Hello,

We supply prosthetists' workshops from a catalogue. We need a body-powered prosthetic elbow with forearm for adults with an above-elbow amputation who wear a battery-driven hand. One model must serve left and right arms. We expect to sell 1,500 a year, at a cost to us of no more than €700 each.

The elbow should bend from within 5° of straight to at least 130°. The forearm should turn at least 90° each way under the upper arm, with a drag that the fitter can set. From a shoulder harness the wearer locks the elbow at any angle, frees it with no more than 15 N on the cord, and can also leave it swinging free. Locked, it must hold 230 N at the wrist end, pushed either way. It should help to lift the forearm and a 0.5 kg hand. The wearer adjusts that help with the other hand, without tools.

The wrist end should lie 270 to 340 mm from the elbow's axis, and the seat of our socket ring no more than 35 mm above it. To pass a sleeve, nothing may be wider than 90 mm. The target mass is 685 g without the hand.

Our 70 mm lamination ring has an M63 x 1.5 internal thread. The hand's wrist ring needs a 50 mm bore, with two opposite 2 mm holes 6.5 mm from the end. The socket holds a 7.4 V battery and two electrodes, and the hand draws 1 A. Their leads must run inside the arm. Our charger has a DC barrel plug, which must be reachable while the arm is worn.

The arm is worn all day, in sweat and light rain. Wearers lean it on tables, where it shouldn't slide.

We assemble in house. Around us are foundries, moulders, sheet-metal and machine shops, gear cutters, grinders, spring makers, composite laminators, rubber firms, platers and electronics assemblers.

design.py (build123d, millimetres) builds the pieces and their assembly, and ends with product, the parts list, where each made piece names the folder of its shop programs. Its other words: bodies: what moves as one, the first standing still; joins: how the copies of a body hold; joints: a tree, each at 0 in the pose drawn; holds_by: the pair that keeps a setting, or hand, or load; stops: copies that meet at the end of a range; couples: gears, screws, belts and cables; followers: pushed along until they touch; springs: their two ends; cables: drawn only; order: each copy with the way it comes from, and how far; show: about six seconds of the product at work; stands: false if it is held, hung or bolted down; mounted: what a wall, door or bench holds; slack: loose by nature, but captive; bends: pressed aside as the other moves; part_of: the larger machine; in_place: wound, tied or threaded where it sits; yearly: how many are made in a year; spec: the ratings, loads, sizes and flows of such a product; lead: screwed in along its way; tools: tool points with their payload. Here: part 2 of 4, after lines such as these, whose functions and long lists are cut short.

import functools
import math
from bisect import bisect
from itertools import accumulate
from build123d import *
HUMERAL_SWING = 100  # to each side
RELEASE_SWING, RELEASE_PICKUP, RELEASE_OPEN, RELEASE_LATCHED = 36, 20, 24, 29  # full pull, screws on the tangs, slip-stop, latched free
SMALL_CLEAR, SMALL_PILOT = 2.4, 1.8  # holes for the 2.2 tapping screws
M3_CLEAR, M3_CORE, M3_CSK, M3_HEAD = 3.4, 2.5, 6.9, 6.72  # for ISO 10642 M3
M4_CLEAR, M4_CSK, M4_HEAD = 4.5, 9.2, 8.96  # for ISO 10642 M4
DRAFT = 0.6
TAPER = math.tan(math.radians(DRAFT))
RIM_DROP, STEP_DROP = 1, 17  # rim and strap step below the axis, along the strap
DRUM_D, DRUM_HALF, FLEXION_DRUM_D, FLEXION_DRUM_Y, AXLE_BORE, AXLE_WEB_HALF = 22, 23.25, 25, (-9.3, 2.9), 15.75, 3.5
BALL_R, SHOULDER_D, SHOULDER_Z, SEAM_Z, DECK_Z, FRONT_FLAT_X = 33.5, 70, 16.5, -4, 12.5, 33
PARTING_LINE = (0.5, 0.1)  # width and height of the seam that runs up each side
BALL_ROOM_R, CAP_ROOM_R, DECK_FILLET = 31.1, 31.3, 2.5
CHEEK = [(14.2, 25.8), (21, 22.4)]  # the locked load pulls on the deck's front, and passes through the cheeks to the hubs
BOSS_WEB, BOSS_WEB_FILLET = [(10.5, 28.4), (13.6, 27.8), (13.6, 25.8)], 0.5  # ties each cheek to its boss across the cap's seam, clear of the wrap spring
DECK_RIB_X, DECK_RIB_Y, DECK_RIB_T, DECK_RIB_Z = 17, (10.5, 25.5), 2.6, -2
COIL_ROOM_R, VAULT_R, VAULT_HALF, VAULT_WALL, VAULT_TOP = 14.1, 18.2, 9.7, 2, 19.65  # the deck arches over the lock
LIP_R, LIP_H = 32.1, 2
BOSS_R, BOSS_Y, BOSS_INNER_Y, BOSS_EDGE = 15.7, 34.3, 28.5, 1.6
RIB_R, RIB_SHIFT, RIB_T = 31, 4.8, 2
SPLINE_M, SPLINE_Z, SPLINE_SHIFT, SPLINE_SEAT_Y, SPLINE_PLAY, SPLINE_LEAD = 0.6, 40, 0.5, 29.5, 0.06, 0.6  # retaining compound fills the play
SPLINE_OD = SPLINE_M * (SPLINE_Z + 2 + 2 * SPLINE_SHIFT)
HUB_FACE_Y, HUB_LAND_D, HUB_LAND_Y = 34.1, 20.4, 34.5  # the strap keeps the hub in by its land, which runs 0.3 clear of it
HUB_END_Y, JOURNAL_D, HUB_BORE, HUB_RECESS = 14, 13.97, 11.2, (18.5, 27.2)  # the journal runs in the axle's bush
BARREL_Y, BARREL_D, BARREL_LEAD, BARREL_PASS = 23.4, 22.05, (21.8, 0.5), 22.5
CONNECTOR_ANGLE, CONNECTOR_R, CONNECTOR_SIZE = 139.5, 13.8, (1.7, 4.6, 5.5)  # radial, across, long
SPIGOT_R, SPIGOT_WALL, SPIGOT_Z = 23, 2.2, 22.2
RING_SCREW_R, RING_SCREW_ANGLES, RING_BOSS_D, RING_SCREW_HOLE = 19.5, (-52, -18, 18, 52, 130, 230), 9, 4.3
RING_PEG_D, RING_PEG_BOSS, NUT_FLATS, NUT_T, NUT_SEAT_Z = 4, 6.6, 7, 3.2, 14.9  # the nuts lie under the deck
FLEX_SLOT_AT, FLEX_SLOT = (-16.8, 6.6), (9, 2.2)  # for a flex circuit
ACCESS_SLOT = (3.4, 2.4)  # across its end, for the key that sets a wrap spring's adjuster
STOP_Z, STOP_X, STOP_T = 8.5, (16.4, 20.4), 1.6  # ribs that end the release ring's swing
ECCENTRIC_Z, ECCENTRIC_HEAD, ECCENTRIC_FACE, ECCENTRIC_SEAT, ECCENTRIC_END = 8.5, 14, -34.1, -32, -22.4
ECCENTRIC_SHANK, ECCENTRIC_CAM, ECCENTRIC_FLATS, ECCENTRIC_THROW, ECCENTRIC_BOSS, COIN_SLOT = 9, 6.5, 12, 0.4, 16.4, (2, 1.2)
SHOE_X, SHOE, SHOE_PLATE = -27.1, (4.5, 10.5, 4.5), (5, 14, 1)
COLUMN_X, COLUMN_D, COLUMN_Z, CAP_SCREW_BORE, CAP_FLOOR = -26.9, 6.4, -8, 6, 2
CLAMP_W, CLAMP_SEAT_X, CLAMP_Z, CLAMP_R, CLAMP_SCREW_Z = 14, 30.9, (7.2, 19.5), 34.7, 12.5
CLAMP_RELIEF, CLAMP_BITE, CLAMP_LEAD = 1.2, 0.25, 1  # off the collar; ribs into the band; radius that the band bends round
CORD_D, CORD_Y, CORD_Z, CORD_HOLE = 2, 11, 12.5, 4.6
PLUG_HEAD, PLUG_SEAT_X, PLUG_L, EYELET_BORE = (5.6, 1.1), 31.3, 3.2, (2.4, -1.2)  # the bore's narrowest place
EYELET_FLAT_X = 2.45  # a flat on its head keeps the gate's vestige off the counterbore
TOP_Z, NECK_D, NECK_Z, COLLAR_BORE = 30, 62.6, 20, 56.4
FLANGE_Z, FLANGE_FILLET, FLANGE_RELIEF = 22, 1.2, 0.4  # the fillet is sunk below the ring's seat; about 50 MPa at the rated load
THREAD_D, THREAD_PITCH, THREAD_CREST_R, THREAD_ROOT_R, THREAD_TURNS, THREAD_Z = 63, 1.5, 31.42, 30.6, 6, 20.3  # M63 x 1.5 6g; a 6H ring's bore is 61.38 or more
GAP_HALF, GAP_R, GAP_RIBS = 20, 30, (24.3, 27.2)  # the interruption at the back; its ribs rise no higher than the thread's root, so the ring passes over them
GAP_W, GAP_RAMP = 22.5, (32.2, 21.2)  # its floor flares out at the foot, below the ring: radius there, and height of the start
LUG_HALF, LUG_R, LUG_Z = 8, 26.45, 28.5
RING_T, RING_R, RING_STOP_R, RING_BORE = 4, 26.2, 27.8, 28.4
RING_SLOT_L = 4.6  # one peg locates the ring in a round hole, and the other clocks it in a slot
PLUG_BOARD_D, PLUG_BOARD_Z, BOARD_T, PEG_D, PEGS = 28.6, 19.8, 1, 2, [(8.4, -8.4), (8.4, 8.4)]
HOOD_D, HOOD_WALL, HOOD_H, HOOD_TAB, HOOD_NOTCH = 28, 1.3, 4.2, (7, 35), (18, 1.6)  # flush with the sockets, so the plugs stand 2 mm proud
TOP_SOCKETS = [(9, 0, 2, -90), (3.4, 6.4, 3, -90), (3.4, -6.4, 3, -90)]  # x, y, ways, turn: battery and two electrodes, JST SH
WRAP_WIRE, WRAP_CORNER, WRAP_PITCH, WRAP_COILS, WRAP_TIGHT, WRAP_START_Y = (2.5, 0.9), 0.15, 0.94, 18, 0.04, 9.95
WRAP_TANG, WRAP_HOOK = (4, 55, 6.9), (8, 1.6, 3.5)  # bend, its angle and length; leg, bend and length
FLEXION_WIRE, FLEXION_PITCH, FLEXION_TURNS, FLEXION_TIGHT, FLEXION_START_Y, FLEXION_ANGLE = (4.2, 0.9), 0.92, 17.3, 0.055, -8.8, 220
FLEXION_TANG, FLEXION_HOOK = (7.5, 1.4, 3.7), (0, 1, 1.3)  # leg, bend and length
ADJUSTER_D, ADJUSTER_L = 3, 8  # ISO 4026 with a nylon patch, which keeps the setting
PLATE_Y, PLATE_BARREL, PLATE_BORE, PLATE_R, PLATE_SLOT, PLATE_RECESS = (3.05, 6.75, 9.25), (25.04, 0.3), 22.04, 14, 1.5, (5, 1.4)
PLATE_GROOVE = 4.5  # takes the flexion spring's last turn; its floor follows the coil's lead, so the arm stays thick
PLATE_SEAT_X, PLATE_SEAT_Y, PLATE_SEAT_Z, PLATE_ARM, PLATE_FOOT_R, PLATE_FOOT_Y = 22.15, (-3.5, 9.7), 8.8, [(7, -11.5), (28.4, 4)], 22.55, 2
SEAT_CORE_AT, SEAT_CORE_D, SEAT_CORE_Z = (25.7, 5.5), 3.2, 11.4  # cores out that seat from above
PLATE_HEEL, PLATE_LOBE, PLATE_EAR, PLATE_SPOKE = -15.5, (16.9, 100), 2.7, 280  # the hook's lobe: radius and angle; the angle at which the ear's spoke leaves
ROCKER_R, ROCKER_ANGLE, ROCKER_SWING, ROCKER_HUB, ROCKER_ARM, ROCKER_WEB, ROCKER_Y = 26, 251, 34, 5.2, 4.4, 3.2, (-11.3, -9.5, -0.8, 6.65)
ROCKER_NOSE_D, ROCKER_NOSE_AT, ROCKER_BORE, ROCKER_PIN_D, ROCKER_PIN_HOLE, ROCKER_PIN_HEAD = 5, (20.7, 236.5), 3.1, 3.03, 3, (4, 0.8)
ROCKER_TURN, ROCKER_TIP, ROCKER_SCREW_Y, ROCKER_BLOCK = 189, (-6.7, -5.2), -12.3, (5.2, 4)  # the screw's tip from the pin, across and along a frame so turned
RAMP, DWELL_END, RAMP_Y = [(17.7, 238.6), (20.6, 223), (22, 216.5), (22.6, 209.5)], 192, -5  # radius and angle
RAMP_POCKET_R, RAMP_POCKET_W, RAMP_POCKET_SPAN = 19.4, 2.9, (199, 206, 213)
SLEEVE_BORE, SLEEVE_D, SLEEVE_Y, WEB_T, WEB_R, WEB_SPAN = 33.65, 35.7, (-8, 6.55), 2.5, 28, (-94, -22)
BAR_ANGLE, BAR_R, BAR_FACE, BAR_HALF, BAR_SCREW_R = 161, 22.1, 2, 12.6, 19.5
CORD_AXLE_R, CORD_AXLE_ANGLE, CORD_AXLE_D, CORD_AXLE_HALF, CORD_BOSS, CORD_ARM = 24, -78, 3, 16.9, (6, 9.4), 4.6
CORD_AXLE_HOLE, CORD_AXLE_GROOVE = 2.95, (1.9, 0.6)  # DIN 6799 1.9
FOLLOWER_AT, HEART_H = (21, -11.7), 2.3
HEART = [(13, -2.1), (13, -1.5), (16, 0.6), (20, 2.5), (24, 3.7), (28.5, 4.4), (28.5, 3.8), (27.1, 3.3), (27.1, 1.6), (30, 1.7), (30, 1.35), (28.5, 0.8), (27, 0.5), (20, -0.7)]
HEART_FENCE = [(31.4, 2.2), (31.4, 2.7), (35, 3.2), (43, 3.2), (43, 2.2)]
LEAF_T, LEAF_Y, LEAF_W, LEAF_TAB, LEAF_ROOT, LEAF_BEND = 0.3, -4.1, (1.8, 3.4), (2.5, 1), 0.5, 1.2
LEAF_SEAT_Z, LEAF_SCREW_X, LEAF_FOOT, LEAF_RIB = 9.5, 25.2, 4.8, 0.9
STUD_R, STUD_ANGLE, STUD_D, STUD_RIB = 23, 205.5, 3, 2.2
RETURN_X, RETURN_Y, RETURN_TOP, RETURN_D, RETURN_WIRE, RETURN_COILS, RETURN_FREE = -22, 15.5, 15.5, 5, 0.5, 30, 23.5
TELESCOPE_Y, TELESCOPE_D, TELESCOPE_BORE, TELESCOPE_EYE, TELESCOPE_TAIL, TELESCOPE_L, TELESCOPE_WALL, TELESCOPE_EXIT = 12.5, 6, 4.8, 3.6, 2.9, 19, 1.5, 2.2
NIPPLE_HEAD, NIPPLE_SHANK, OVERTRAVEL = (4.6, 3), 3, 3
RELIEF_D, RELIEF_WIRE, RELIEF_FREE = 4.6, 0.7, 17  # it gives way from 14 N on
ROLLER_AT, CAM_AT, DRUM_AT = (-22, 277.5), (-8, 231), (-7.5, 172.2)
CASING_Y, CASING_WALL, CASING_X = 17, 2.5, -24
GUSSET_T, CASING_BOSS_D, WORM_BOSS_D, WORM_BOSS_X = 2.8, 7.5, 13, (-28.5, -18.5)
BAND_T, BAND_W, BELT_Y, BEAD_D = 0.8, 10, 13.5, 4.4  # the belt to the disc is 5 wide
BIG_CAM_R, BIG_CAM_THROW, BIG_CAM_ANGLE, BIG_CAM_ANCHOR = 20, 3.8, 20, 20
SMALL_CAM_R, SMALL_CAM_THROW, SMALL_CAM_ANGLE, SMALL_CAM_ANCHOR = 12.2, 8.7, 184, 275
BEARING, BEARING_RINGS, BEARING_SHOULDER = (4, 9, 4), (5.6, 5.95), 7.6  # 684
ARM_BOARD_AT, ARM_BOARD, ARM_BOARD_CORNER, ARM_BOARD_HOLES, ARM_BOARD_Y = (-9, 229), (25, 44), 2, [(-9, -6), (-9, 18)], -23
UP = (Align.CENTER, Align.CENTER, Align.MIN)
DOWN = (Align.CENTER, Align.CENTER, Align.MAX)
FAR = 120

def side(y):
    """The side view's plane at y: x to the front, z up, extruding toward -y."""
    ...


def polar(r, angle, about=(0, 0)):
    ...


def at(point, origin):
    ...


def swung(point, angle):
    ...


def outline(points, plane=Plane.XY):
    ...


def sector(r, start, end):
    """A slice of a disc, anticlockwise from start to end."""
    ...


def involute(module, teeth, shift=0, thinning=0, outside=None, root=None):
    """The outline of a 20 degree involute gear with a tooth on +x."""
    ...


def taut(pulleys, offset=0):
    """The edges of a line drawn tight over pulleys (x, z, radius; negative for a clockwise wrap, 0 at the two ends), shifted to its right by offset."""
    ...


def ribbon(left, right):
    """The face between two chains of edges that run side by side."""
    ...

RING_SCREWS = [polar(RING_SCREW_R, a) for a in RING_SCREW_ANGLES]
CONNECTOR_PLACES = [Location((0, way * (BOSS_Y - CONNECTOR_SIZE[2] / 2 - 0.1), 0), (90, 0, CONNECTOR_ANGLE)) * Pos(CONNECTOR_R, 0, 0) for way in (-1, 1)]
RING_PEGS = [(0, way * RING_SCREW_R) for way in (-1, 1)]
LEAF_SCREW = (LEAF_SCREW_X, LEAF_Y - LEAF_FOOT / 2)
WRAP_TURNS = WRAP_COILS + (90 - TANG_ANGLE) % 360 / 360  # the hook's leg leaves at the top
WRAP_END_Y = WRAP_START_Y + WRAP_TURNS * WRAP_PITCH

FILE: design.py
@functools.cache
def ball_room():
    """The ball's hollow with all that hangs into it from the deck, open downward."""
    hook_x, hook_y = -sum(WRAP_HOOK[:2]), WRAP_END_Y - sum(WRAP_HOOK[1:])
    with BuildPart() as room:
        with BuildSketch(Plane.XZ) as profile:
            Polygon((0, DECK_Z), (BALL_ROOM_R - 0.3, DECK_Z), (BALL_ROOM_R, SEAM_Z + LIP_H + 0.1), (LIP_R + 0.05, SEAM_Z + LIP_H + 0.1),
                    (LIP_R + 0.1, SEAM_Z), (LIP_R + 0.1, -20), (0, -20), align=None)
            fillet(profile.vertices().group_by(Axis.Y)[-1].sort_by(Axis.X)[-1], DECK_FILLET)
        revolve(axis=Axis.Z)
        with BuildSketch(Plane.XY.offset(DECK_Z)), GridLocations(0, 2 * (hook_y + 2.5), 1, 2), Locations((hook_x + 2, 0)):  # anchors of the wrap springs
            Rectangle(9, 8)
        extrude(amount=COIL_ROOM_R - 3.1 - DECK_Z, mode=Mode.SUBTRACT)
        with Locations(side(0)):
            Cylinder(COIL_ROOM_R, 2 * BOSS_INNER_Y)
            Cylinder(VAULT_R, 2 * VAULT_HALF)
        Box(2 * COIL_ROOM_R, 2 * BOSS_INNER_Y, LIP_H, align=DOWN)
        with BuildSketch():  # a slot for each one's leg and hook
            leg, half = WRAP_END_Y - WRAP_WIRE[1] / 2 - 0.2, WRAP_WIRE[1] / 2 + 0.05
            Polygon((0, leg), (-WRAP_HOOK[0], leg), (hook_x + half, leg - 1.1), (hook_x + half, hook_y - 0.4), (hook_x - half, hook_y - 0.4), (hook_x - half, leg - 0.6),
                    (hook_x - 3, leg), (hook_x - 3, BOSS_INNER_Y), (0, BOSS_INNER_Y), align=None)
            mirror(about=Plane.XZ)
        extrude(amount=COIL_ROOM_R - 0.2)
        with BuildSketch(Plane.YZ):  # flats inside the two bosses
            Polygon((BOSS_INNER_Y - 0.1, SHOULDER_Z), (BOSS_INNER_Y + 37 * TAPER - 0.1, SHOULDER_Z - 37), (FAR, SHOULDER_Z - 37), (FAR, SHOULDER_Z), align=None)
            mirror(about=Plane.YZ)
        extrude(amount=BOSS_R + 1, both=True, mode=Mode.SUBTRACT)
        with BuildSketch(Plane.XY.offset(DECK_Z)) as cheeks:  # cheeks beside the bosses
            Polygon(*CHEEK, (CHEEK[1][0], 40), (CHEEK[0][0], 40), align=None)
            mirror(about=Plane.YZ)
            mirror(about=Plane.XZ)
        extrude(amount=SEAM_Z - DECK_Z, taper=DRAFT, mode=Mode.SUBTRACT)
        with BuildSketch(Plane.XY.offset(COIL_ROOM_R)) as webs:  # webs that carry the cheeks on down the bosses' rims
            Polygon(*BOSS_WEB, (BOSS_R + 1, BOSS_WEB[2][1]), (BOSS_R + 1, 40), (BOSS_WEB[0][0], 40), align=None)
            fillet(webs.vertices().sort_by_distance((*BOSS_WEB[1], 0))[0], BOSS_WEB_FILLET)
            mirror(about=Plane.YZ)
            mirror(about=Plane.XZ)
        extrude(amount=-COIL_ROOM_R - BOSS_R, taper=DRAFT, mode=Mode.SUBTRACT)
        for way in (-1, 1):  # ribs from the deck to the front cheeks
            for z, t, start in ((DECK_Z, DECK_RIB_T, DECK_RIB_Y[0]), (DECK_RIB_Z, DECK_RIB_T - 0.32, DECK_RIB_Y[1] - 2)):
                with BuildSketch(Plane.XY.offset(z)), Locations((DECK_RIB_X, way * (start + DECK_RIB_Y[1]) / 2)):
                    Rectangle(t, DECK_RIB_Y[1] - start)
            loft(mode=Mode.SUBTRACT)
        with BuildSketch(side(0)):  # the wall moves in behind the band clamp and the eccentric's head
            Polygon((CLAMP_SEAT_X - 2.4, DECK_Z), (CLAMP_SEAT_X - 2.3, CLAMP_Z[0] - 1), (BALL_ROOM_R + 0.3, -1.5), (40, -1.5), (40, DECK_Z), align=None)
            Polygon((ECCENTRIC_SEAT + 2, DECK_Z), (ECCENTRIC_SEAT + 1.85, 1), (-BALL_ROOM_R - 0.3, -1.5), (-40, -1.5), (-40, DECK_Z), align=None)
        extrude(amount=FAR / 4, both=True, mode=Mode.SUBTRACT)
        with Locations(*[(PLUG_SEAT_X - PLUG_L - 2.4, way * CORD_Y, DECK_Z - DECK_FILLET) for way in (-1, 1)]):  # a way to each cord hole
            Box(4.4, CORD_D + 0.3, DECK_FILLET + 1.4, align=UP)
        with Locations(*[(x, y, DECK_Z) for x, y in RING_PEGS]):  # cores out the pegs' bosses
            Cone(RING_PEG_BOSS / 2 - 1.8, RING_PEG_BOSS / 2 - 2, SPIGOT_Z - DECK_Z - 1.5, align=UP)
        with BuildSketch(Plane.YZ.offset(ECCENTRIC_END)), Locations((0, ECCENTRIC_Z)):  # bearing of the eccentric
            Ellipse(ECCENTRIC_BOSS / 2, ECCENTRIC_SHANK / 2 + 2)
            Trapezoid(ECCENTRIC_BOSS + 0.16, DECK_Z - ECCENTRIC_Z, 89, rotation=180, align=(Align.CENTER, Align.MAX))
        extrude(amount=-10, mode=Mode.SUBTRACT)
        with Locations((COLUMN_X, 0, COLUMN_Z)):  # takes the cap's screw
            Cone(COLUMN_D / 2 - 0.15, COLUMN_D / 2 - 0.02, ECCENTRIC_Z - COLUMN_Z - 4, align=UP, mode=Mode.SUBTRACT)
        with BuildSketch(Plane.XY.offset(DECK_Z)), GridLocations(sum(STOP_X), 0, 2, 1):  # stop ribs
            Rectangle(STOP_X[1] - STOP_X[0], STOP_T)
        extrude(amount=STOP_Z - DECK_Z, taper=DRAFT, mode=Mode.SUBTRACT)
        with BuildSketch(Plane.XY.offset(DECK_Z)), Locations((PLATE_SEAT_X, PLATE_SEAT_Y[0])):  # boss of the clamp's screw, and the seat of the lock plate's foot
            Rectangle(CLAMP_SEAT_X - PLATE_SEAT_X - 1, PLATE_SEAT_Y[1] - PLATE_SEAT_Y[0], align=(Align.MIN, Align.MIN))
        extrude(amount=PLATE_SEAT_Z - DECK_Z, taper=DRAFT, mode=Mode.SUBTRACT)
        with BuildSketch(Plane.XY.offset(DECK_Z)), Locations(LEAF_SCREW), Locations((0.6, 0)):  # seat of the latch leaf, between two ribs
            Rectangle(6.4, LEAF_FOOT + 2 * LEAF_RIB)
        extrude(amount=LEAF_SEAT_Z - LEAF_RIB - DECK_Z, taper=DRAFT, mode=Mode.SUBTRACT)
        with Locations((*LEAF_SCREW, LEAF_SEAT_Z)):
            Box(6, LEAF_FOOT + 0.06, 2, align=DOWN)
        with BuildSketch(Plane.XY.offset(DECK_Z)), Locations(*RING_SCREWS):  # the nuts' pockets
            RegularPolygon(NUT_FLATS / 2 + 0.05, 6, major_radius=False, rotation=30)
        extrude(amount=NUT_SEAT_Z - DECK_Z)
    return room.part


@functools.cache
def spline_socket():
    """The toothed seat of one hub, its spot face, and the window of the joint connector; on the -y side."""
    with BuildPart() as socket:
        with BuildSketch(side(-SPLINE_SEAT_Y)):
            add(involute(SPLINE_M, SPLINE_Z, SPLINE_SHIFT, -SPLINE_PLAY, SPLINE_OD / 2 + SPLINE_PLAY, SPLINE_OD / 2 - 2.25 * SPLINE_M + 0.15))
            add(sector(SPLINE_OD / 2 + 0.1, CONNECTOR_ANGLE - 9, CONNECTOR_ANGLE + 9))
        extrude(amount=BOSS_Y - SPLINE_SEAT_Y)
        with Locations(side(-BOSS_INNER_Y + 0.2)):
            Cylinder(BARREL_PASS / 2, 3, align=UP)
        with Locations(CONNECTOR_PLACES[0] * Pos(-1.2, 0, 0)):
            Box(CONNECTOR_SIZE[0] + 2.4, CONNECTOR_SIZE[1] - 0.08, CONNECTOR_SIZE[2] + 1.6)
        with Locations(side(-BOSS_Y)):
            Cone(BOSS_R - 1.2, BOSS_R + 1.8, 2, align=UP)
    return socket.part


@functools.cache
def deck_holes():
    """The holes that run through the deck, and the pocket that guides the friction shoe."""
    with BuildPart() as holes:
        with BuildSketch(Plane.XY.offset(DECK_Z)), Locations(*[(FLEX_SLOT_AT[0], way * FLEX_SLOT_AT[1]) for way in (-1, 1)]):
            SlotOverall(*FLEX_SLOT, rotation=90)
        extrude(amount=SHOULDER_Z - DECK_Z, taper=-DRAFT)
        with BuildSketch(Plane.XY.offset(DECK_Z)), Locations(*[(FLEX_SLOT_AT[0], way * WRAP_START_Y) for way in (-1, 1)]):
            SlotOverall(*ACCESS_SLOT)
        extrude(amount=SPIGOT_Z - DECK_Z, taper=-DRAFT)
        with Locations((RETURN_X, RETURN_Y, SHOULDER_Z)), GridLocations(RETURN_D - RETURN_WIRE, 0, 2, 1):  # the return spring's hook goes round the bridge between them
            Cone(0.75, 0.8, SHOULDER_Z - DECK_Z + 1, align=DOWN)
        with BuildSketch(Plane.XY.offset(SHOULDER_Z)), Locations((RETURN_X, RETURN_Y)):  # sinks the hook
            SlotCenterToCenter(RETURN_D - RETURN_WIRE, 1.7)
        extrude(amount=-1.6)
        with Locations(*[(x, y, NUT_SEAT_Z) for x, y in RING_SCREWS]):
            Cylinder(RING_SCREW_HOLE / 2, SPIGOT_Z - NUT_SEAT_Z, align=UP)
        with Locations((*LEAF_SCREW, LEAF_SEAT_Z)):
            Cylinder(SMALL_PILOT / 2, SHOULDER_Z - LEAF_SEAT_Z, align=UP)
        with Locations((*SEAT_CORE_AT, SEAT_CORE_Z)):
            Cone(SEAT_CORE_D / 2 - 0.1, SEAT_CORE_D / 2, SHOULDER_Z - SEAT_CORE_Z, align=UP)
        with BuildSketch(Plane.XY.offset(ECCENTRIC_Z + 2.5)), Locations((SHOE_X, 0)):
            Rectangle(SHOE_PLATE[0] + 0.15, SHOE_PLATE[1] + 0.15)
        extrude(amount=SHOULDER_Z - ECCENTRIC_Z - 2.5, taper=-DRAFT)
    return holes.part


@functools.cache
def face_holes():
    """The holes in the ball's front and back: eccentric, clamp screw and cord."""
    with BuildPart() as holes:
        with Locations(Plane((ECCENTRIC_END, 0, ECCENTRIC_Z), z_dir=(-1, 0, 0))):
            Cylinder(ECCENTRIC_SHANK / 2 + 0.1, 15, align=UP)
            with Locations((0, 0, ECCENTRIC_END - ECCENTRIC_SEAT)):
                Cylinder(ECCENTRIC_HEAD / 2 + 0.15, 5, align=UP)
        with Locations(Plane((CLAMP_SEAT_X, 0, CLAMP_SCREW_Z), z_dir=(1, 0, 0))):
            Cylinder(3 / 2, 5, align=DOWN)  # tapped M3
            Cylinder(M3_CORE / 2, 6.5, align=DOWN)
        with Locations(*[Plane((PLUG_SEAT_X, way * CORD_Y, CORD_Z), z_dir=(1, 0, 0)) for way in (-1, 1)]):
            Cylinder(CORD_HOLE / 2, 2 * PLUG_L + 1.2)
            Cylinder(PLUG_HEAD[0] / 2 + 0.1, 3, align=UP)
    return holes.part


def make_ball_housing():
    with BuildPart() as ball:
        with BuildSketch(Plane.XZ):
            with BuildLine():
                seam = (math.sqrt(BALL_R ** 2 - SEAM_Z ** 2), SEAM_Z)
                Polyline(seam, (0, SEAM_Z), (0, SHOULDER_Z), (SHOULDER_D / 2, SHOULDER_Z), (BALL_R, 0))
                RadiusArc((BALL_R, 0), seam, BALL_R)
            make_face()
        revolve(axis=Axis.Z)
        with BuildSketch() as boss:
            with Locations((0, BOSS_WEB[2][1] - 1)):
                Rectangle(BOSS_R, BOSS_Y - BOSS_WEB[2][1] + 1, align=(Align.MIN, Align.MIN))
            fillet(boss.vertices().group_by(Axis.Y)[-1].sort_by(Axis.X)[-1], BOSS_EDGE)
            mirror(about=Plane.XZ)
        revolve(axis=Axis.Y)
        with Locations((-RIB_SHIFT, 0, -RIM_DROP)):  # extension stop
            Cylinder(RIB_R, RIB_T / 2, align=UP)
            with Locations((0, 0, RIB_T / 2)):
                Cone(RIB_R, RIB_R - RIB_T, RIB_T * 0.7, align=UP)
        with BuildSketch(Plane.YZ):  # the seam of the mould's jaws
            Polygon(*[(way * (r + PARTING_LINE[1]), z) for way, r, z in ((1, BALL_R, 0), (1, SHOULDER_D / 2, SHOULDER_Z), (-1, SHOULDER_D / 2, SHOULDER_Z), (-1, BALL_R, 0))], align=None)
        extrude(amount=PARTING_LINE[0] / 2, both=True)
        with BuildSketch(Plane.XY.offset(SHOULDER_Z)):  # the collar's bearing
            Circle(SPIGOT_R)
            Circle(SPIGOT_R - SPIGOT_WALL, mode=Mode.SUBTRACT)
            with Locations(*RING_SCREWS):
                Circle(RING_BOSS_D / 2)
            with Locations(*RING_PEGS):
                Circle(RING_PEG_BOSS / 2)
            Circle(SPIGOT_R, mode=Mode.INTERSECT)
        extrude(amount=SPIGOT_Z - SHOULDER_Z)
        with Locations(*[(x, y, SPIGOT_Z) for x, y in RING_PEGS]):  # pilot the retaining ring
            Cone(RING_PEG_D / 2 - 0.05, RING_PEG_D / 2 - 0.2, RING_T - 1, align=UP)
        with BuildSketch(Plane.XY.offset(SHOULDER_Z)):  # carries the plug board and ties the bosses together
            Circle(PLUG_BOARD_D / 2 + 1.2)
            Circle(PLUG_BOARD_D / 2 - 0.8, mode=Mode.SUBTRACT)
            with Locations(*PEGS):
                Circle(PEG_D)
        extrude(amount=PLUG_BOARD_Z - SHOULDER_Z, taper=DRAFT)
        with Locations(*[(x, y, PLUG_BOARD_Z) for x, y in PEGS]):  # clock the plug board
            Cone(PEG_D / 2, PEG_D / 2 - 0.1, 2 * BOARD_T, align=UP)
        with BuildSketch(side(0)):  # the vault over the release ring
            Circle(VAULT_R + VAULT_WALL)
            with Locations((0, SHOULDER_Z)):
                Rectangle(FAR, VAULT_TOP - SHOULDER_Z, align=(Align.CENTER, Align.MIN), mode=Mode.INTERSECT)
        extrude(amount=VAULT_HALF + VAULT_WALL, both=True)
        with Locations((COLUMN_X, 0, COLUMN_Z)):
            Cylinder(COLUMN_D / 2, SEAM_Z - COLUMN_Z, align=UP)
        add(ball_room(), mode=Mode.SUBTRACT)
        with Locations((FRONT_FLAT_X, 0, CLAMP_Z[0] - 4)):
            Box(5, FAR, 20, align=(Align.MIN, Align.CENTER, Align.MIN), mode=Mode.SUBTRACT)
        with BuildSketch(Plane.YZ.offset(CLAMP_SEAT_X)), Locations((0, CLAMP_Z[0] - 0.2)):
            Rectangle(CLAMP_W + 0.4, 12, align=(Align.CENTER, Align.MIN))
        extrude(amount=5, mode=Mode.SUBTRACT)
        with BuildSketch(side(0)):  # the band's ramp
            Polygon((CLAMP_SEAT_X, CLAMP_Z[0]), (CLAMP_SEAT_X, CLAMP_Z[0] - 0.6), (BALL_R + 0.3, -4.5), (40, -4.5), (40, CLAMP_Z[0]), align=None)
        extrude(amount=BAND_W / 2 + 0.3, both=True, mode=Mode.SUBTRACT)
        for hollow in (spline_socket(), mirror(spline_socket(), Plane.XZ, mode=Mode.PRIVATE), deck_holes(), face_holes()):
            add(hollow, mode=Mode.SUBTRACT)
        with Locations((COLUMN_X, 0, COLUMN_Z)):
            Cylinder(2.4 / 2, 9, align=UP, mode=Mode.SUBTRACT)
    return ball.part


@functools.cache
def cap_room():
    """The cap's hollow with its screw boss, open upward."""
    with BuildPart() as room:
        with BuildSketch(Plane.XZ):
            with BuildLine():
                seam = (math.sqrt(CAP_ROOM_R ** 2 - SEAM_Z ** 2), SEAM_Z)
                Polyline((0, -CAP_ROOM_R), (0, 0), (seam[0] + 0.1, 0), seam)
                RadiusArc(seam, (0, -CAP_ROOM_R), CAP_ROOM_R)
            make_face()
        revolve(axis=Axis.Z)
        with BuildSketch(Plane.XY.offset(COLUMN_Z)):
            with Locations((COLUMN_X, 0)):
                Circle(CAP_SCREW_BORE / 2 + 1.2)
                Rectangle(8, CAP_SCREW_BORE + 2.4, align=(Align.MAX, Align.CENTER))
        extrude(amount=-22, taper=-DRAFT, mode=Mode.SUBTRACT)
    return room.part


def make_ball_cap():
    with BuildPart() as cap:
        with BuildSketch(Plane.XZ):
            with BuildLine():
                seam = (math.sqrt(BALL_R ** 2 - SEAM_Z ** 2), SEAM_Z)
                Polyline((0, -BALL_R), (0, SEAM_Z + LIP_H), (LIP_R - 0.3, SEAM_Z + LIP_H), (LIP_R, SEAM_Z + LIP_H - 0.5), (LIP_R, SEAM_Z), seam)
                RadiusArc(seam, (0, -BALL_R), BALL_R)
            make_face()
        revolve(axis=Axis.Z)
        add(cap_room(), mode=Mode.SUBTRACT)
        with BuildSketch(side(0)):  # notches for the bosses
            Circle(BOSS_R + 0.15)
            with Locations((0, SEAM_Z)):
                Rectangle(2 * CHEEK[1][0] + 1, 5, align=(Align.CENTER, Align.MIN))
        extrude(amount=FAR / 2, both=True, mode=Mode.SUBTRACT)
        with Locations((COLUMN_X, 0, COLUMN_Z)):
            Cylinder(3.2 / 2, CAP_FLOOR, align=DOWN, mode=Mode.SUBTRACT)
            with Locations((0, 0, -CAP_FLOOR)):
                Cone(CAP_SCREW_BORE / 2 + 20 * TAPER, CAP_SCREW_BORE / 2, 20, align=DOWN, mode=Mode.SUBTRACT)
    return cap.part


def make_toothed_hub():
    tip = SPLINE_OD / 2
    with BuildPart() as hub:
        with BuildSketch():
            Polygon((HUB_BORE / 2, HUB_END_Y), (JOURNAL_D / 2 - 0.4, HUB_END_Y), (JOURNAL_D / 2, HUB_END_Y + 1), (JOURNAL_D / 2, BARREL_Y), (BARREL_LEAD[0] / 2, BARREL_Y),
                    (BARREL_D / 2, BARREL_Y + BARREL_LEAD[1]), (BARREL_D / 2, SPLINE_SEAT_Y), (tip - SPLINE_LEAD, SPLINE_SEAT_Y), (tip, SPLINE_SEAT_Y + SPLINE_LEAD), (tip, HUB_FACE_Y),
                    (HUB_LAND_D / 2, HUB_FACE_Y), (HUB_LAND_D / 2, HUB_LAND_Y), (HUB_RECESS[0] / 2, HUB_LAND_Y), (HUB_RECESS[0] / 2, HUB_RECESS[1]),
                    (HUB_BORE / 2, HUB_RECESS[1] - 0.3 * (HUB_RECESS[0] - HUB_BORE)), align=None)
        revolve(axis=Axis.Y)
        with BuildSketch(side(HUB_LAND_Y)):
            Circle(SPLINE_OD)
            add(involute(SPLINE_M, SPLINE_Z, SPLINE_SHIFT, outside=tip + 0.05), mode=Mode.SUBTRACT)
        extrude(amount=HUB_LAND_Y - BARREL_Y, mode=Mode.SUBTRACT)
    return hub.part


def gap_ramp():
    with BuildPart() as ramp:
        with BuildSketch(Plane.XZ):
            Polygon((GAP_R - 1, SHOULDER_Z), (GAP_RAMP[0], SHOULDER_Z), (GAP_R, GAP_RAMP[1]), (GAP_R - 1, GAP_RAMP[1]), align=None)
        revolve(axis=Axis.Z)
        Box(FAR, GAP_W, FAR, align=(Align.MAX, Align.CENTER, Align.CENTER), mode=Mode.INTERSECT)
    return ramp.part


def make_threaded_collar():
    root = THREAD_ROOT_R
    with BuildPart() as collar:
        with BuildSketch(Plane.XZ) as wall:
            bore, relief = SPIGOT_R + 0.15, (COLLAR_BORE / 2 - FLANGE_FILLET, FLANGE_Z - FLANGE_RELIEF + FLANGE_FILLET)
            Polygon((bore + 0.4, SHOULDER_Z), (NECK_D / 2, SHOULDER_Z), (NECK_D / 2, NECK_Z - 0.6), (root, NECK_Z - 0.3), (root, TOP_Z), (COLLAR_BORE / 2 + 0.12, TOP_Z),
                    (COLLAR_BORE / 2, relief[1]), (relief[0], FLANGE_Z), (bore, FLANGE_Z), (bore, SHOULDER_Z + 0.4), align=None)
            with Locations(relief):
                Circle(FLANGE_FILLET, mode=Mode.SUBTRACT)
            fillet(wall.vertices().group_by(Axis.Y)[-1], 0.5)
        revolve(axis=Axis.Z)
        span, start = 1 - GAP_HALF / 180, Rot(0, 0, 180 + GAP_HALF)
        path = Edge.make_helix(THREAD_PITCH, THREAD_PITCH * span, root)
        crest, foot = THREAD_PITCH / 16, THREAD_PITCH / 16 + (THREAD_CREST_R - root + 0.05) * math.tan(math.radians(30))
        vee = outline([(root - 0.05, -foot), (THREAD_CREST_R, -crest), (THREAD_CREST_R, crest), (root - 0.05, foot)], Plane.XZ)
        ridge = Solid.sweep(vee, path, is_frenet=True)
        add([Pos(0, 0, THREAD_Z + k * THREAD_PITCH) * start * ridge for k in range(THREAD_TURNS)])
        with BuildSketch(Plane.XY.offset(SHOULDER_Z)):
            Circle(BALL_R)
            Circle(GAP_R, mode=Mode.SUBTRACT)
            Rectangle(FAR, GAP_W, align=(Align.MAX, Align.CENTER), mode=Mode.INTERSECT)
        extrude(amount=TOP_Z - SHOULDER_Z, mode=Mode.SUBTRACT)
        add(gap_ramp())
        with BuildSketch(Plane.XZ.rotated((0, 0, 180 - GAP_HALF - 2.5))):
            for z in GAP_RIBS:
                Polygon((GAP_R - 0.2, z - 1), (root - 0.1, z - 0.4), (root - 0.1, z + 0.4), (GAP_R - 0.2, z + 1), align=None)
        revolve(axis=Axis.Z, revolution_arc=2 * GAP_HALF + 5)
        with Locations((0.02 - root, 0, sum(GAP_RIBS) / 2 + 0.3)):
            Box(1.2, 2, 6, align=(Align.MIN, Align.CENTER, Align.CENTER))
        with BuildSketch(Plane.XY.offset(FLANGE_Z - 1)):  # meets the retaining ring's shoulders
            add(sector(COLLAR_BORE / 2 + 0.5, -LUG_HALF, LUG_HALF))
            Circle(LUG_R, mode=Mode.SUBTRACT)
        extrude(amount=LUG_Z - FLANGE_Z + 1)
        with Locations((0, 0, SHOULDER_Z)), GridLocations(0, NECK_D - 1, 1, 2):  # the seam of the mould's jaws
            Box(PARTING_LINE[0], 1 + 2 * PARTING_LINE[1], NECK_Z - 0.6 - SHOULDER_Z, align=UP)
    return collar.part


def make_retaining_ring():
    """Laps the collar's flange by 3 mm, with 0.2 of play that the shoe takes up. Its screws are set with threadlocker."""
    with BuildPart() as ring:
        with BuildSketch():
            Circle(RING_R)
            add(sector(RING_STOP_R, HUMERAL_SWING + LUG_HALF, 360 - HUMERAL_SWING - LUG_HALF))
            Circle(RING_BORE / 2, mode=Mode.SUBTRACT)
            with Locations(*RING_SCREWS):
                Circle(M4_CLEAR / 2, mode=Mode.SUBTRACT)
            with Locations(RING_PEGS[0]):
                Circle(RING_PEG_D / 2, mode=Mode.SUBTRACT)
            with Locations(RING_PEGS[1]):
                SlotOverall(RING_SLOT_L, RING_PEG_D, rotation=90, mode=Mode.SUBTRACT)
        extrude(amount=RING_T)
        with Locations(*[(x, y, RING_T) for x, y in RING_SCREWS]):
            CounterSinkHole(M4_CLEAR / 2, M4_CSK / 2, counter_sink_angle=90)
    return ring.part


def make_friction_eccentric():
    """Its axis is x."""
    with BuildPart() as eccentric:
        with BuildSketch():
            Polygon((ECCENTRIC_FACE, 0), (ECCENTRIC_FACE, ECCENTRIC_HEAD / 2 - 0.3), (ECCENTRIC_FACE + 0.3, ECCENTRIC_HEAD / 2), (ECCENTRIC_SEAT, ECCENTRIC_HEAD / 2),
                    (ECCENTRIC_SEAT, ECCENTRIC_SHANK / 2), (ECCENTRIC_END - 0.4, ECCENTRIC_SHANK / 2), (ECCENTRIC_END, ECCENTRIC_SHANK / 2 - 0.4), (ECCENTRIC_END, 0), align=None)
        revolve(axis=Axis.X)
        with BuildSketch(Plane.YZ.offset(SHOE_X)):  # the shoe's plate rides in this groove and keeps the eccentric in
            Circle(ECCENTRIC_SHANK)
            with Locations((ECCENTRIC_THROW, 0)):
                RegularPolygon(ECCENTRIC_CAM / 2, ECCENTRIC_FLATS, major_radius=False, rotation=180 / ECCENTRIC_FLATS, mode=Mode.SUBTRACT)
        extrude(amount=SHOE_PLATE[0] / 2 + 0.15, both=True, mode=Mode.SUBTRACT)
        with Locations((ECCENTRIC_FACE, 0, 0)):
            Box(2 * COIN_SLOT[1], FAR, COIN_SLOT[0], mode=Mode.SUBTRACT)
    return eccentric.part


def make_friction_shoe():
    """Smaller than its plate, so that it has room to bulge."""
    with BuildPart() as shoe:
        Box(*SHOE, align=UP)
    return shoe.part


def make_shoe_plate():
    with BuildPart() as plate:
        Box(*SHOE_PLATE, align=UP)
    return plate.part


def make_band_clamp():
    """Stands on two feet beside the band."""
    back = CLAMP_SEAT_X + BAND_T
    with BuildPart() as clamp:
        with BuildSketch(Plane.XY.offset(CLAMP_Z[0])):
            Circle(CLAMP_R)
            with Locations((back, 0)):
                Rectangle(10, CLAMP_W, align=(Align.MIN, Align.CENTER), mode=Mode.INTERSECT)
        extrude(amount=CLAMP_Z[1] - CLAMP_Z[0])
        fillet(clamp.edges().filter_by(Axis.Y).sort_by(Axis.Z)[0], CLAMP_LEAD)
        with Locations((back, 0, SHOULDER_Z - 0.3)):
            Box(2 * (CLAMP_RELIEF - BAND_T), CLAMP_W, 10, align=UP, mode=Mode.SUBTRACT)
        with BuildSketch(Plane.YZ.offset(back)), Locations((0, CLAMP_SCREW_Z - 0.3)), GridLocations((CLAMP_W + BAND_W + 0.4) / 2, 0, 2, 1):
            Rectangle((CLAMP_W - BAND_W - 0.4) / 2, 8)
        extrude(amount=-BAND_T)
        with BuildSketch(Plane.YZ.offset(back)), Locations((0, CLAMP_SCREW_Z)), GridLocations(0, 5.6, 1, 2):
            Rectangle(BAND_W + 1, 1)
        extrude(amount=-CLAMP_BITE)
        with Locations(Plane((CLAMP_R, 0, CLAMP_SCREW_Z), z_dir=(1, 0, 0))):
            CounterSinkHole(M3_CLEAR / 2, M3_HEAD / 2 + 0.15, counter_sink_angle=90)
    return clamp.part


def cord_stopper(squeeze):
    """What fills a cord hole, squeeze a side larger than it."""
    head, high, shank = PLUG_HEAD[0] / 2, PLUG_HEAD[1], CORD_HOLE / 2 + squeeze
    with BuildPart() as stopper:
        with BuildSketch(Plane.XZ):
            Polygon((0, high), (head - 0.3, high), (head, high - 0.3), (head, 0), (shank, 0), (shank, 0.4 - PLUG_L), (CORD_HOLE / 2 - 0.1, -PLUG_L), (0, -PLUG_L), align=None)
        revolve(axis=Axis.Z)
    return stopper.part


def make_cord_plug():
    """Soft blanking plug, squeezed into the cord hole that isn't used."""
    return cord_stopper(0.15)


def make_cord_eyelet():
    mouth, waist = CORD_HOLE / 2 - 0.4, (EYELET_BORE[0] / 2, EYELET_BORE[1])
    with BuildPart() as eyelet:
        add(cord_stopper(0.045))
        with BuildSketch(Plane.XZ):
            with BuildLine():
                Polyline((mouth, -PLUG_L), (0, -PLUG_L), (0, PLUG_HEAD[1]), (mouth + 0.4, PLUG_HEAD[1]))
                TangentArc(waist, (mouth + 0.4, PLUG_HEAD[1]), tangent=(0, 1))
                TangentArc(waist, (mouth, -PLUG_L), tangent=(0, -1))
            make_face()
        revolve(axis=Axis.Z, mode=Mode.SUBTRACT)
        split(bisect_by=Plane.YZ.offset(EYELET_FLAT_X), keep=Keep.BOTTOM)
    return eyelet.part


def make_plug_board():
    with BuildPart() as board:
        Cylinder(PLUG_BOARD_D / 2, BOARD_T, align=UP)
        with Locations(*PEGS):
            Cylinder(PEG_D / 2 + 0.05, BOARD_T, align=UP, mode=Mode.SUBTRACT)
    return board.part


def make_plug_housing():
    """Stands on the plug board; the retaining ring holds its two tabs down, and their forks clock it on the pegs' bosses."""
    with BuildPart() as hood:
        Cone(HOOD_D / 2, HOOD_D / 2 - 0.1, HOOD_H, align=UP)
        fillet(hood.edges().filter_by(GeomType.CIRCLE).sort_by(Axis.Z)[-1], 1)
        with BuildSketch():
            Rectangle(*HOOD_TAB)
            with Locations(*RING_PEGS):
                Circle(RING_PEG_BOSS / 2 + 0.1, mode=Mode.SUBTRACT)
        extrude(amount=SPIGOT_Z - PLUG_BOARD_Z - BOARD_T)
        Cone(HOOD_D / 2 - HOOD_WALL, HOOD_D / 2 - HOOD_WALL - 0.1, HOOD_H - HOOD_WALL, align=UP, mode=Mode.SUBTRACT)
        Box(HOOD_D, *HOOD_NOTCH, align=(Align.MAX, Align.CENTER, Align.MIN), mode=Mode.SUBTRACT)
        with Locations(*PEGS):
            Cylinder(PEG_D / 2 + 0.2, HOOD_NOTCH[1], align=UP, mode=Mode.SUBTRACT)
        for x, y, ways, _ in TOP_SOCKETS:
            with Locations((x + 0.4, y, HOOD_H)):
                Box(3.6, ways + 2.6, 2 * HOOD_WALL, mode=Mode.SUBTRACT)
    return hood.part

# ---------------------------------------------------------------- lock
CORD_AXLE_AT = polar(CORD_AXLE_R, CORD_AXLE_ANGLE)
WRAP_BORE, FLEXION_BORE = DRUM_D - WRAP_TIGHT, FLEXION_DRUM_D - FLEXION_TIGHT
ROCKER_AT = polar(ROCKER_R, ROCKER_ANGLE)
FLEXION_HOOK_ANGLE = FLEXION_ANGLE - 360 * FLEXION_TURNS
STUD_AT, ROCKER_NOSE = polar(STUD_R, STUD_ANGLE), polar(*ROCKER_NOSE_AT)
WRAP_R = (WRAP_BORE + WRAP_WIRE[0]) / 2
TANG_FACE = (WRAP_R + WRAP_TANG[0]) * math.cos(math.radians(WRAP_TANG[1])) - WRAP_TANG[0] - WRAP_WIRE[0] / 2  # ahead of the radius that the tang is parallel to
WRAP_TANG_END = polar(WRAP_TANG[2], WRAP_TANG[1] - 90, polar(WRAP_TANG[0], 180 + WRAP_TANG[1], (WRAP_R + WRAP_TANG[0], 0)))


def adjuster_plane(tip, y, pointing):
    """The head of an adjuster screw, whose tip stands at x, z and points along this angle."""
    (x, z), (dx, dz) = polar(-ADJUSTER_L, pointing, tip), polar(-1, pointing)
    return Plane((x, y, z), x_dir=(0, 1, 0), z_dir=(dx, 0, dz))


BAR_ADJUSTERS = [adjuster_plane(swung((BAR_SCREW_R, TANG_FACE), BAR_ANGLE), way * WRAP_START_Y, BAR_ANGLE + 90) for way in (-1, 1)]
ROCKER_ADJUSTER = adjuster_plane(at(swung(ROCKER_TIP, ROCKER_TURN), ROCKER_AT), ROCKER_SCREW_Y, ROCKER_TURN - 90)


def drilled(blank, centre, bore, heads):
    """A moulding with the bore for its pin and the threads of its adjuster screws."""
    with BuildPart() as piece:
        add(blank)
        with Locations(side(0)), Locations(centre):
            Cylinder(bore / 2, FAR, mode=Mode.SUBTRACT)
        with Locations(*heads):
            Cylinder(ADJUSTER_D / 2, ADJUSTER_L, align=DOWN, mode=Mode.SUBTRACT)
    return piece.part


def clutch_coil(wire, bore, pitch, turns):
    """Right-handed about z, from +x at z = 0."""
    r = (bore + wire[0]) / 2
    with BuildSketch(Plane.XZ) as profile, Locations((r, 0)):
        RectangleRounded(*wire, WRAP_CORNER)
    return Solid.sweep(profile.sketch.face(), Edge.make_helix(pitch, pitch * turns, r), is_frenet=True)


def clutch_hook(wire, bore, pitch, turns, sizes, onward, up):
    """A leg that leaves the coil after so many turns, onward (1) or back (-1), and is bent flatwise along z (up 1) or against it. It has no rounded corners"""
    (leg, bend, length), angle, wide = sizes, 360 * turns, wire[1] / 2 - 0.03
    rise = onward * leg * pitch / math.pi / (bore + wire[0])  # the leg keeps the coil's lead
    with BuildPart() as hook:
        with BuildSketch(Plane((*polar((bore + wire[0]) / 2, angle), pitch * turns), x_dir=(*polar(onward, angle + 90), 0), z_dir=(*polar(onward, angle), 0))):
            path = [(-0.2, 0, 0), (leg, rise + up * bend, up * bend), (leg + bend, rise + up * (bend + length), 0)]
            add(ribbon(taut(path, -wide), taut(path, wide)))
        extrude(amount=wire[0] / 2 - 0.06, both=True)
    return hook.part


def make_wrap_spring_right():
    """Grips the hub at its outer end, where it is hooked into the deck, and the axle at its inner one, where its tang stands out."""
    coil, deep = (WRAP_WIRE, WRAP_BORE, WRAP_PITCH, WRAP_TURNS), WRAP_WIRE[0] / 2 - 0.06
    with BuildPart() as spring:
        add(clutch_coil(*coil))
        with BuildSketch():
            path = [(WRAP_R, 0.2, 0), (WRAP_R + WRAP_TANG[0], 0, WRAP_TANG[0]), (*WRAP_TANG_END, 0)]
            add(ribbon(taut(path, -deep), taut(path, deep)))
        extrude(amount=WRAP_WIRE[1] / 2 - 0.03, both=True)
        add(clutch_hook(*coil, WRAP_HOOK, 1, -1))
    return spring.part


def make_wrap_spring_left():
    with BuildPart() as spring:
        add(make_wrap_spring_right())
        mirror(about=Plane.XY, mode=Mode.REPLACE)
    return spring.part


def make_flexion_spring():
    """Wound the other way round the axle's middle drum, and hooked into the lock plate. Its tang is bent aside, to the rocker's screw."""
    wire = (FLEXION_WIRE, FLEXION_BORE, FLEXION_PITCH)
    with BuildPart() as spring:
        add(clutch_coil(*wire, FLEXION_TURNS))
        add(clutch_hook(*wire, 0, FLEXION_TANG, -1, -1))
        add(clutch_hook(*wire, FLEXION_TURNS, FLEXION_HOOK, 1, 1))
    return spring.part


def plate_outline():
    """The arm bears up on its seat when the forearm is pushed into flexion; the heel keeps the plate from turning back."""
    top, lobe = DECK_Z - 0.05, polar(*PLATE_LOBE)
    root = (-math.sqrt(PLATE_LOBE[0] ** 2 - top ** 2), top)
    with BuildSketch() as plate:
        with BuildLine():
            Polyline(root, (PLATE_HEEL, top), (PLATE_HEEL, top - 1.4), (0, -10), *PLATE_ARM, (PLATE_ARM[-1][0], PLATE_SEAT_Z), (PLATE_R + 2, PLATE_SEAT_Z), lobe)
            RadiusArc(lobe, root, -PLATE_LOBE[0])
        make_face()
        Circle(PLATE_R)
        SlotArc(Edge.make_line(polar(PLATE_R - 3, PLATE_SPOKE), ROCKER_AT), 2 * PLATE_EAR)
        corners = [v for v in plate.vertices() if abs(math.hypot(v.X, v.Y) - PLATE_R) < 0.01 and any(e.distance_to(v) < 0.001 for e in plate.edges().filter_by(GeomType.LINE))]
        fillet([*corners, *[plate.vertices().sort_by_distance((*p, 0))[0] for p in (root, (PLATE_R + 2, PLATE_SEAT_Z))]], 2.2)
    return plate.sketch.face()


PLATE_SLOT_ENDS = [swung((r, -FLEXION_HOOK[1] + FLEXION_WIRE[1] / 2 - PLATE_SLOT / 2), FLEXION_HOOK_ANGLE) for r in (FLEXION_BORE / 2 + 0.2, PLATE_LOBE[0] + 1)]
PLATE_RECESS_ARC = [polar((PLATE_BARREL[0] + PLATE_RECESS[0]) / 2 + 0.03, FLEXION_HOOK_ANGLE + turn) for turn in (-24, -11, 2)]


def plate_groove():
    """One turn round the barrel: it starts level with the plate's face beside the hook, and ends one pitch deep at the hook."""
    inner, outer = PLATE_BORE / 2, PLATE_BARREL[0] / 2 + PLATE_GROOVE
    cut = outline([(inner, 0), (outer, 0), (outer, -2 * FLEXION_PITCH), (inner, -2 * FLEXION_PITCH)], Plane.XZ)
    half = Solid.sweep(cut, Edge.make_helix(FLEXION_PITCH, FLEXION_PITCH / 2, inner), is_frenet=True)
    return [Location((0, PLATE_Y[1] + k * FLEXION_PITCH / 2, 0), (-90, 0, 180 * k - FLEXION_HOOK_ANGLE)) * half for k in (0, 1)]


def make_lock_plate():
    """Rides on the axle. Its barrel takes the fixed end of the flexion spring, its foot bears on the deck, and its ear takes the rocker's pin."""
    with BuildPart() as plate:
        extrude(side(PLATE_Y[2]) * plate_outline(), PLATE_Y[2] - PLATE_Y[1], dir=(0, -1, 0))
        add(plate_groove(), mode=Mode.SUBTRACT)
        with Locations(side(PLATE_Y[2])):
            Cylinder(PLATE_BARREL[0] / 2, PLATE_Y[2] - PLATE_Y[0], align=UP)
        chamfer(plate.edges().group_by(Axis.Y)[0], PLATE_BARREL[1])
        with BuildSketch(side(PLATE_Y[1])):  # the foot
            add(plate_outline())
            Circle(PLATE_FOOT_R, mode=Mode.SUBTRACT)
            Rectangle(FAR, FAR, align=(Align.MIN, Align.CENTER), mode=Mode.INTERSECT)
        extrude(amount=PLATE_Y[1] - PLATE_FOOT_Y)
        with BuildSketch(side(PLATE_Y[1])):  # room for the hook's bend
            SlotArc(Edge.make_three_point_arc(*PLATE_RECESS_ARC), PLATE_RECESS[0])
        extrude(amount=-PLATE_RECESS[1], mode=Mode.SUBTRACT)
        with BuildSketch(side(PLATE_Y[2])):
            SlotArc(Edge.make_line(*PLATE_SLOT_ENDS), PLATE_SLOT)
        extrude(amount=PLATE_Y[2] - PLATE_Y[1], mode=Mode.SUBTRACT)
        with Locations(side(0)):
            Cylinder(PLATE_BORE / 2, FAR, mode=Mode.SUBTRACT)
            with Locations(ROCKER_AT):
                Cylinder(ROCKER_PIN_HOLE / 2, FAR, mode=Mode.SUBTRACT)
    return plate.part


def rocker_blank():
    back, arm, nose, hub = ROCKER_Y
    block = at(swung((ROCKER_TIP[0], ROCKER_TIP[1] + ADJUSTER_L / 2), ROCKER_TURN), ROCKER_AT)
    with BuildPart() as rocker:
        with BuildSketch(side(back)):
            SlotArc(Edge.make_line(ROCKER_AT, polar(0.5, ROCKER_TURN, block)), ROCKER_ARM - 0.6)
            with Locations(block):
                Rectangle(*ROCKER_BLOCK, rotation=ROCKER_TURN)
        extrude(amount=back - arm)
        with BuildSketch(side(back)), Locations(block):  # takes the adjuster screw
            Rectangle(*ROCKER_BLOCK, rotation=ROCKER_TURN)
        extrude(amount=back - ROCKER_SCREW_Y + ROCKER_BLOCK[0] / 2, taper=DRAFT)
        with BuildSketch(side(back)):
            SlotArc(Edge.make_line(ROCKER_AT, ROCKER_NOSE), ROCKER_WEB)
            with Locations(ROCKER_NOSE):
                Circle(ROCKER_NOSE_D / 2 - back * TAPER)
        extrude(amount=back - nose, taper=DRAFT)
        with Locations(side(back)), Locations(ROCKER_AT):
            Cone(ROCKER_HUB / 2 - 0.2, ROCKER_HUB / 2, hub - back, align=DOWN)
    return rocker.part


def make_rocker():
    """Reverses the release ring's pull: the ramp lifts its nose, and its screw pushes the flexion spring's tang back."""
    return drilled(rocker_blank(), ROCKER_AT, ROCKER_BORE, [ROCKER_ADJUSTER])


def make_rocker_pin():
    """Its axis is y."""
    head, r = ROCKER_Y[0] - 0.1, ROCKER_PIN_D / 2
    with BuildPart() as pin:
        with BuildSketch():
            Polygon((0, head - ROCKER_PIN_HEAD[1]), (ROCKER_PIN_HEAD[0] / 2, head - ROCKER_PIN_HEAD[1]), (ROCKER_PIN_HEAD[0] / 2, head), (r, head), (r, PLATE_Y[2] - 0.3),
                    (r - 0.3, PLATE_Y[2]), (0, PLATE_Y[2]), align=None)
        revolve(axis=Axis.Y)
    return pin.part


def release_ring_blank():
    cam = lambda track: [swung((FOLLOWER_AT[0] - u, FOLLOWER_AT[1]), -s) for s, u in track]
    ramp, dwell_end = [polar(*point) for point in RAMP], polar(RAMP[-1][0], DWELL_END)
    with BuildPart() as ring:
        with BuildSketch(side(0)):  # the web: its front edge meets a stop rib
            add(sector(WEB_R, *WEB_SPAN))
            Polygon((0, 0), *[swung((x, STOP_Z), -RELEASE_SWING) for x in (11, STOP_X[1])], polar(WEB_R - 1, WEB_SPAN[1] - 2), align=None)
            Polygon((0, 0), swung((BAR_R - 1, 0), BAR_ANGLE), polar(BAR_R - 0.5, DWELL_END + 2), align=None)
        extrude(amount=WEB_T / 2, both=True)
        for y in (RAMP_Y, WEB_T / 2):
            with BuildSketch(side(0)):  # the ramp and its dwell
                with BuildLine():
                    Line(*ramp[:2])
                    ThreePointArc(*ramp[1:])
                    RadiusArc(ramp[-1], dwell_end, RAMP[-1][0])
                    Polyline(dwell_end, polar(SLEEVE_BORE / 2 - 1, DWELL_END), polar(SLEEVE_BORE / 2 - 1, RAMP[0][1]), ramp[0])
                make_face()
            extrude(amount=-y, taper=DRAFT)
        for y in SLEEVE_Y:
            with BuildSketch(side(0)):  # the sleeve, and the cord boss's arm, which bears a pull of 150 N
                Circle(SLEEVE_D / 2)
                Rectangle(CORD_AXLE_R, CORD_ARM, rotation=CORD_AXLE_ANGLE, align=(Align.MIN, Align.CENTER))
            extrude(amount=-y, taper=DRAFT)
        with BuildSketch(side(-WEB_T / 2)):  # the heart cam of the pull-pull latch
            for track in (HEART, HEART_FENCE):
                Polygon(*cam(track), align=None)
        extrude(amount=HEART_H)
        with BuildSketch(side(0)), Locations(CORD_AXLE_AT):
            Circle(CORD_BOSS[0] / 2)
        extrude(amount=CORD_BOSS[1], both=True, taper=DRAFT)
        with BuildSketch(side(0)):  # the bar rests on the rear stop rib, and carries a screw for each wrap spring's tang
            Polygon(*[swung(corner, BAR_ANGLE) for corner in ((SLEEVE_BORE / 2 - 1, -5), (BAR_R, -5), (BAR_R, BAR_FACE), (SLEEVE_BORE / 2 - 1, BAR_FACE))], align=None)
            with Locations((0, STOP_Z)):
                Rectangle(FAR, FAR, align=(Align.CENTER, Align.MIN), mode=Mode.SUBTRACT)
        extrude(amount=BAR_HALF, both=True, taper=DRAFT)
        with BuildSketch(side(0)):  # a rib under the return spring's stud
            Rectangle(STUD_R, STUD_RIB, rotation=STUD_ANGLE, align=(Align.MIN, Align.CENTER))
        extrude(amount=-SLEEVE_Y[1], taper=DRAFT)
        with Locations(side(0)), Locations(STUD_AT):
            Cone(STUD_D / 2 - 0.03, STUD_D / 2 + 0.16, RETURN_Y + RETURN_D / 2 + 0.5, align=DOWN)
        with BuildSketch(side(0)):  # cores out the ramp
            SlotArc(Edge.make_three_point_arc(*[polar(RAMP_POCKET_R, angle) for angle in RAMP_POCKET_SPAN]), RAMP_POCKET_W)
        extrude(amount=-RAMP_Y, taper=-DRAFT, mode=Mode.SUBTRACT)
        with BuildSketch(side(0)), Locations(CORD_AXLE_AT):  # cores out the cord boss
            Circle(CORD_AXLE_HOLE / 2 - 0.2)
        extrude(amount=CORD_BOSS[1], both=True, taper=-DRAFT, mode=Mode.SUBTRACT)
        with BuildSketch(side(0)):
            Circle(SLEEVE_BORE / 2)
        extrude(amount=BAR_HALF, both=True, taper=-DRAFT, mode=Mode.SUBTRACT)
    return ring.part


def make_release_ring():
    """Rides on the flexion spring, which opens into it."""
    return drilled(release_ring_blank(), CORD_AXLE_AT, CORD_AXLE_HOLE, BAR_ADJUSTERS)


def leaf_outline(top):
    """y, z of the leaf as it hangs, up to the height top."""
    tip, root = FOLLOWER_AT[1] - LEAF_TAB[1] / 2, (LEAF_Y, FOLLOWER_AT[1] + LEAF_TAB[1] / 2)
    with BuildSketch() as leaf:
        Polygon((LEAF_Y, top), root, (LEAF_Y + LEAF_TAB[0], root[1]), (LEAF_Y + LEAF_TAB[0], tip), (LEAF_Y - LEAF_W[0], tip), (LEAF_Y - LEAF_W[1], LEAF_SEAT_Z - 4),
                (LEAF_Y - LEAF_FOOT, LEAF_SEAT_Z - 2), (LEAF_Y - LEAF_FOOT, top), align=None)
        fillet(leaf.vertices().sort_by_distance((*root, 0))[0], LEAF_ROOT)
    return leaf.sketch.face()


def make_latch_leaf():
    """Hangs from its foot; the tab at its tip runs round the heart cam."""
    x, top = FOLLOWER_AT[0], LEAF_SEAT_Z - LEAF_T / 2
    tip = FOLLOWER_AT[1] - LEAF_TAB[1] / 2
    path = [(LEAF_SCREW_X + LEAF_FOOT / 2, top, 0), (x + LEAF_BEND + LEAF_T / 2, top - LEAF_BEND - LEAF_T / 2, LEAF_BEND + LEAF_T / 2), (x, tip, 0)]
    with BuildPart() as leaf:
        with BuildSketch(side(0)):
            add(ribbon(taut(path, -LEAF_T / 2), taut(path, LEAF_T / 2)))
        extrude(amount=LEAF_FOOT - LEAF_Y)
        extrude(Plane.YZ * leaf_outline(LEAF_SEAT_Z), FAR, dir=(1, 0, 0), mode=Mode.INTERSECT)
        with Locations((*LEAF_SCREW, top)):
            Cylinder(SMALL_CLEAR / 2, 2, mode=Mode.SUBTRACT)
    return leaf.part


def coil(outside, wire, length):
    with BuildPart() as spring:
        Cylinder(outside / 2, length, align=UP)
        Cylinder(outside / 2 - wire, length, align=UP, mode=Mode.SUBTRACT)
    return spring.part


RETURN_LEAN = math.degrees(math.atan2(RETURN_X - STUD_AT[0], RETURN_TOP - STUD_AT[1]))
RETURN_L = round(math.dist(STUD_AT, (RETURN_X, RETURN_TOP)) + STUD_D / 2, 1)  # inside its hooks, round the stud and the deck's bridge
RELIEF_START = CORD_AXLE_D / 2 + NIPPLE_HEAD[1]
RELIEF_L = TELESCOPE_L - TELESCOPE_WALL - RELIEF_START
NIPPLE_L = NIPPLE_HEAD[1] + RELIEF_L - OVERTRAVEL
CORD_GROOVE_Y = TELESCOPE_Y + TELESCOPE_D / 2 + 0.1


def make_return_spring():
    return coil(RETURN_D, RETURN_WIRE, RETURN_L)


def make_relief_spring():
    return coil(RELIEF_D, RELIEF_WIRE, RELIEF_L)


def make_cord_axle():
    """Knurled where the release ring grips it."""
    r, root, lip = CORD_AXLE_D / 2, CORD_AXLE_GROOVE[0] / 2, CORD_GROOVE_Y + CORD_AXLE_GROOVE[1]
    half = [(r, CORD_GROOVE_Y), (root, CORD_GROOVE_Y), (root, lip), (r, lip), (r, CORD_AXLE_HALF - 0.2), (r - 0.2, CORD_AXLE_HALF), (0, CORD_AXLE_HALF)]
    with BuildPart() as axle:
        with BuildSketch():
            Polygon(*half, *[(r, -y) for r, y in half[::-1]], align=None)
        revolve(axis=Axis.Y)
    return axle.part


def make_telescope_sleeve():
    """Swings on the cord axle at z = 0, with play enough to lean toward the eyelet; the cord leaves at the top."""
    with BuildPart() as sleeve:
        with BuildSketch(Plane.XZ):
            Polygon((TELESCOPE_BORE / 2, -TELESCOPE_TAIL), (TELESCOPE_D / 2 - 0.3, -TELESCOPE_TAIL), (TELESCOPE_D / 2, 0.3 - TELESCOPE_TAIL), (TELESCOPE_D / 2, TELESCOPE_L),
                    (TELESCOPE_EXIT / 2, TELESCOPE_L), (TELESCOPE_EXIT / 2, TELESCOPE_L - TELESCOPE_WALL), (TELESCOPE_BORE / 2, TELESCOPE_L - TELESCOPE_WALL), align=None)
        revolve(axis=Axis.Z)
        with Locations(side(0)):
            Cylinder(TELESCOPE_EYE / 2, FAR, mode=Mode.SUBTRACT)
    return sleeve.part


def make_cord_nipple():
    """Crimped on the cord's end."""
    with BuildPart() as nipple:
        with BuildSketch(Plane.XZ):
            Polygon((CORD_D / 2, 0), (NIPPLE_HEAD[0] / 2, 0), (NIPPLE_HEAD[0] / 2, NIPPLE_HEAD[1]), (NIPPLE_SHANK / 2, NIPPLE_HEAD[1]),
                    (NIPPLE_SHANK / 2, NIPPLE_L), (CORD_D / 2, NIPPLE_L), align=None)
        revolve(axis=Axis.Z)
    return nipple.part


# ---------------------------------------------------------------- counterbalance
BIG_CAM_CENTRE, SMALL_CAM_CENTRE = polar(BIG_CAM_THROW, BIG_CAM_ANGLE), polar(SMALL_CAM_THROW, SMALL_CAM_ANGLE)
PIN_PLACES = (ROLLER_AT, CAM_AT, DRUM_AT)
ARM_BOARD_SCREWS = [(ARM_BOARD_AT[0] + x, ARM_BOARD_AT[1] + z) for x, z in ARM_BOARD_HOLES]
BEARING_SEATS = (WORM_BOSS_X[0], WORM_BOSS_X[1] - BEARING[2])
CASING_PARTING = CASING_X + CASING_WALL / 2


def casing_gap():
    """The room between the casing's side walls, drafted both ways from the cross plates."""
    half = [(CASING_PARTING - 40, CASING_Y + 40 * TAPER), (CASING_PARTING, CASING_Y), (CASING_PARTING + 40, CASING_Y + 40 * TAPER)]
    return Solid.extrude(outline(half + [(x, -y) for x, y in half[::-1]], Plane.XY.offset(FAR)), (0, 0, 200))
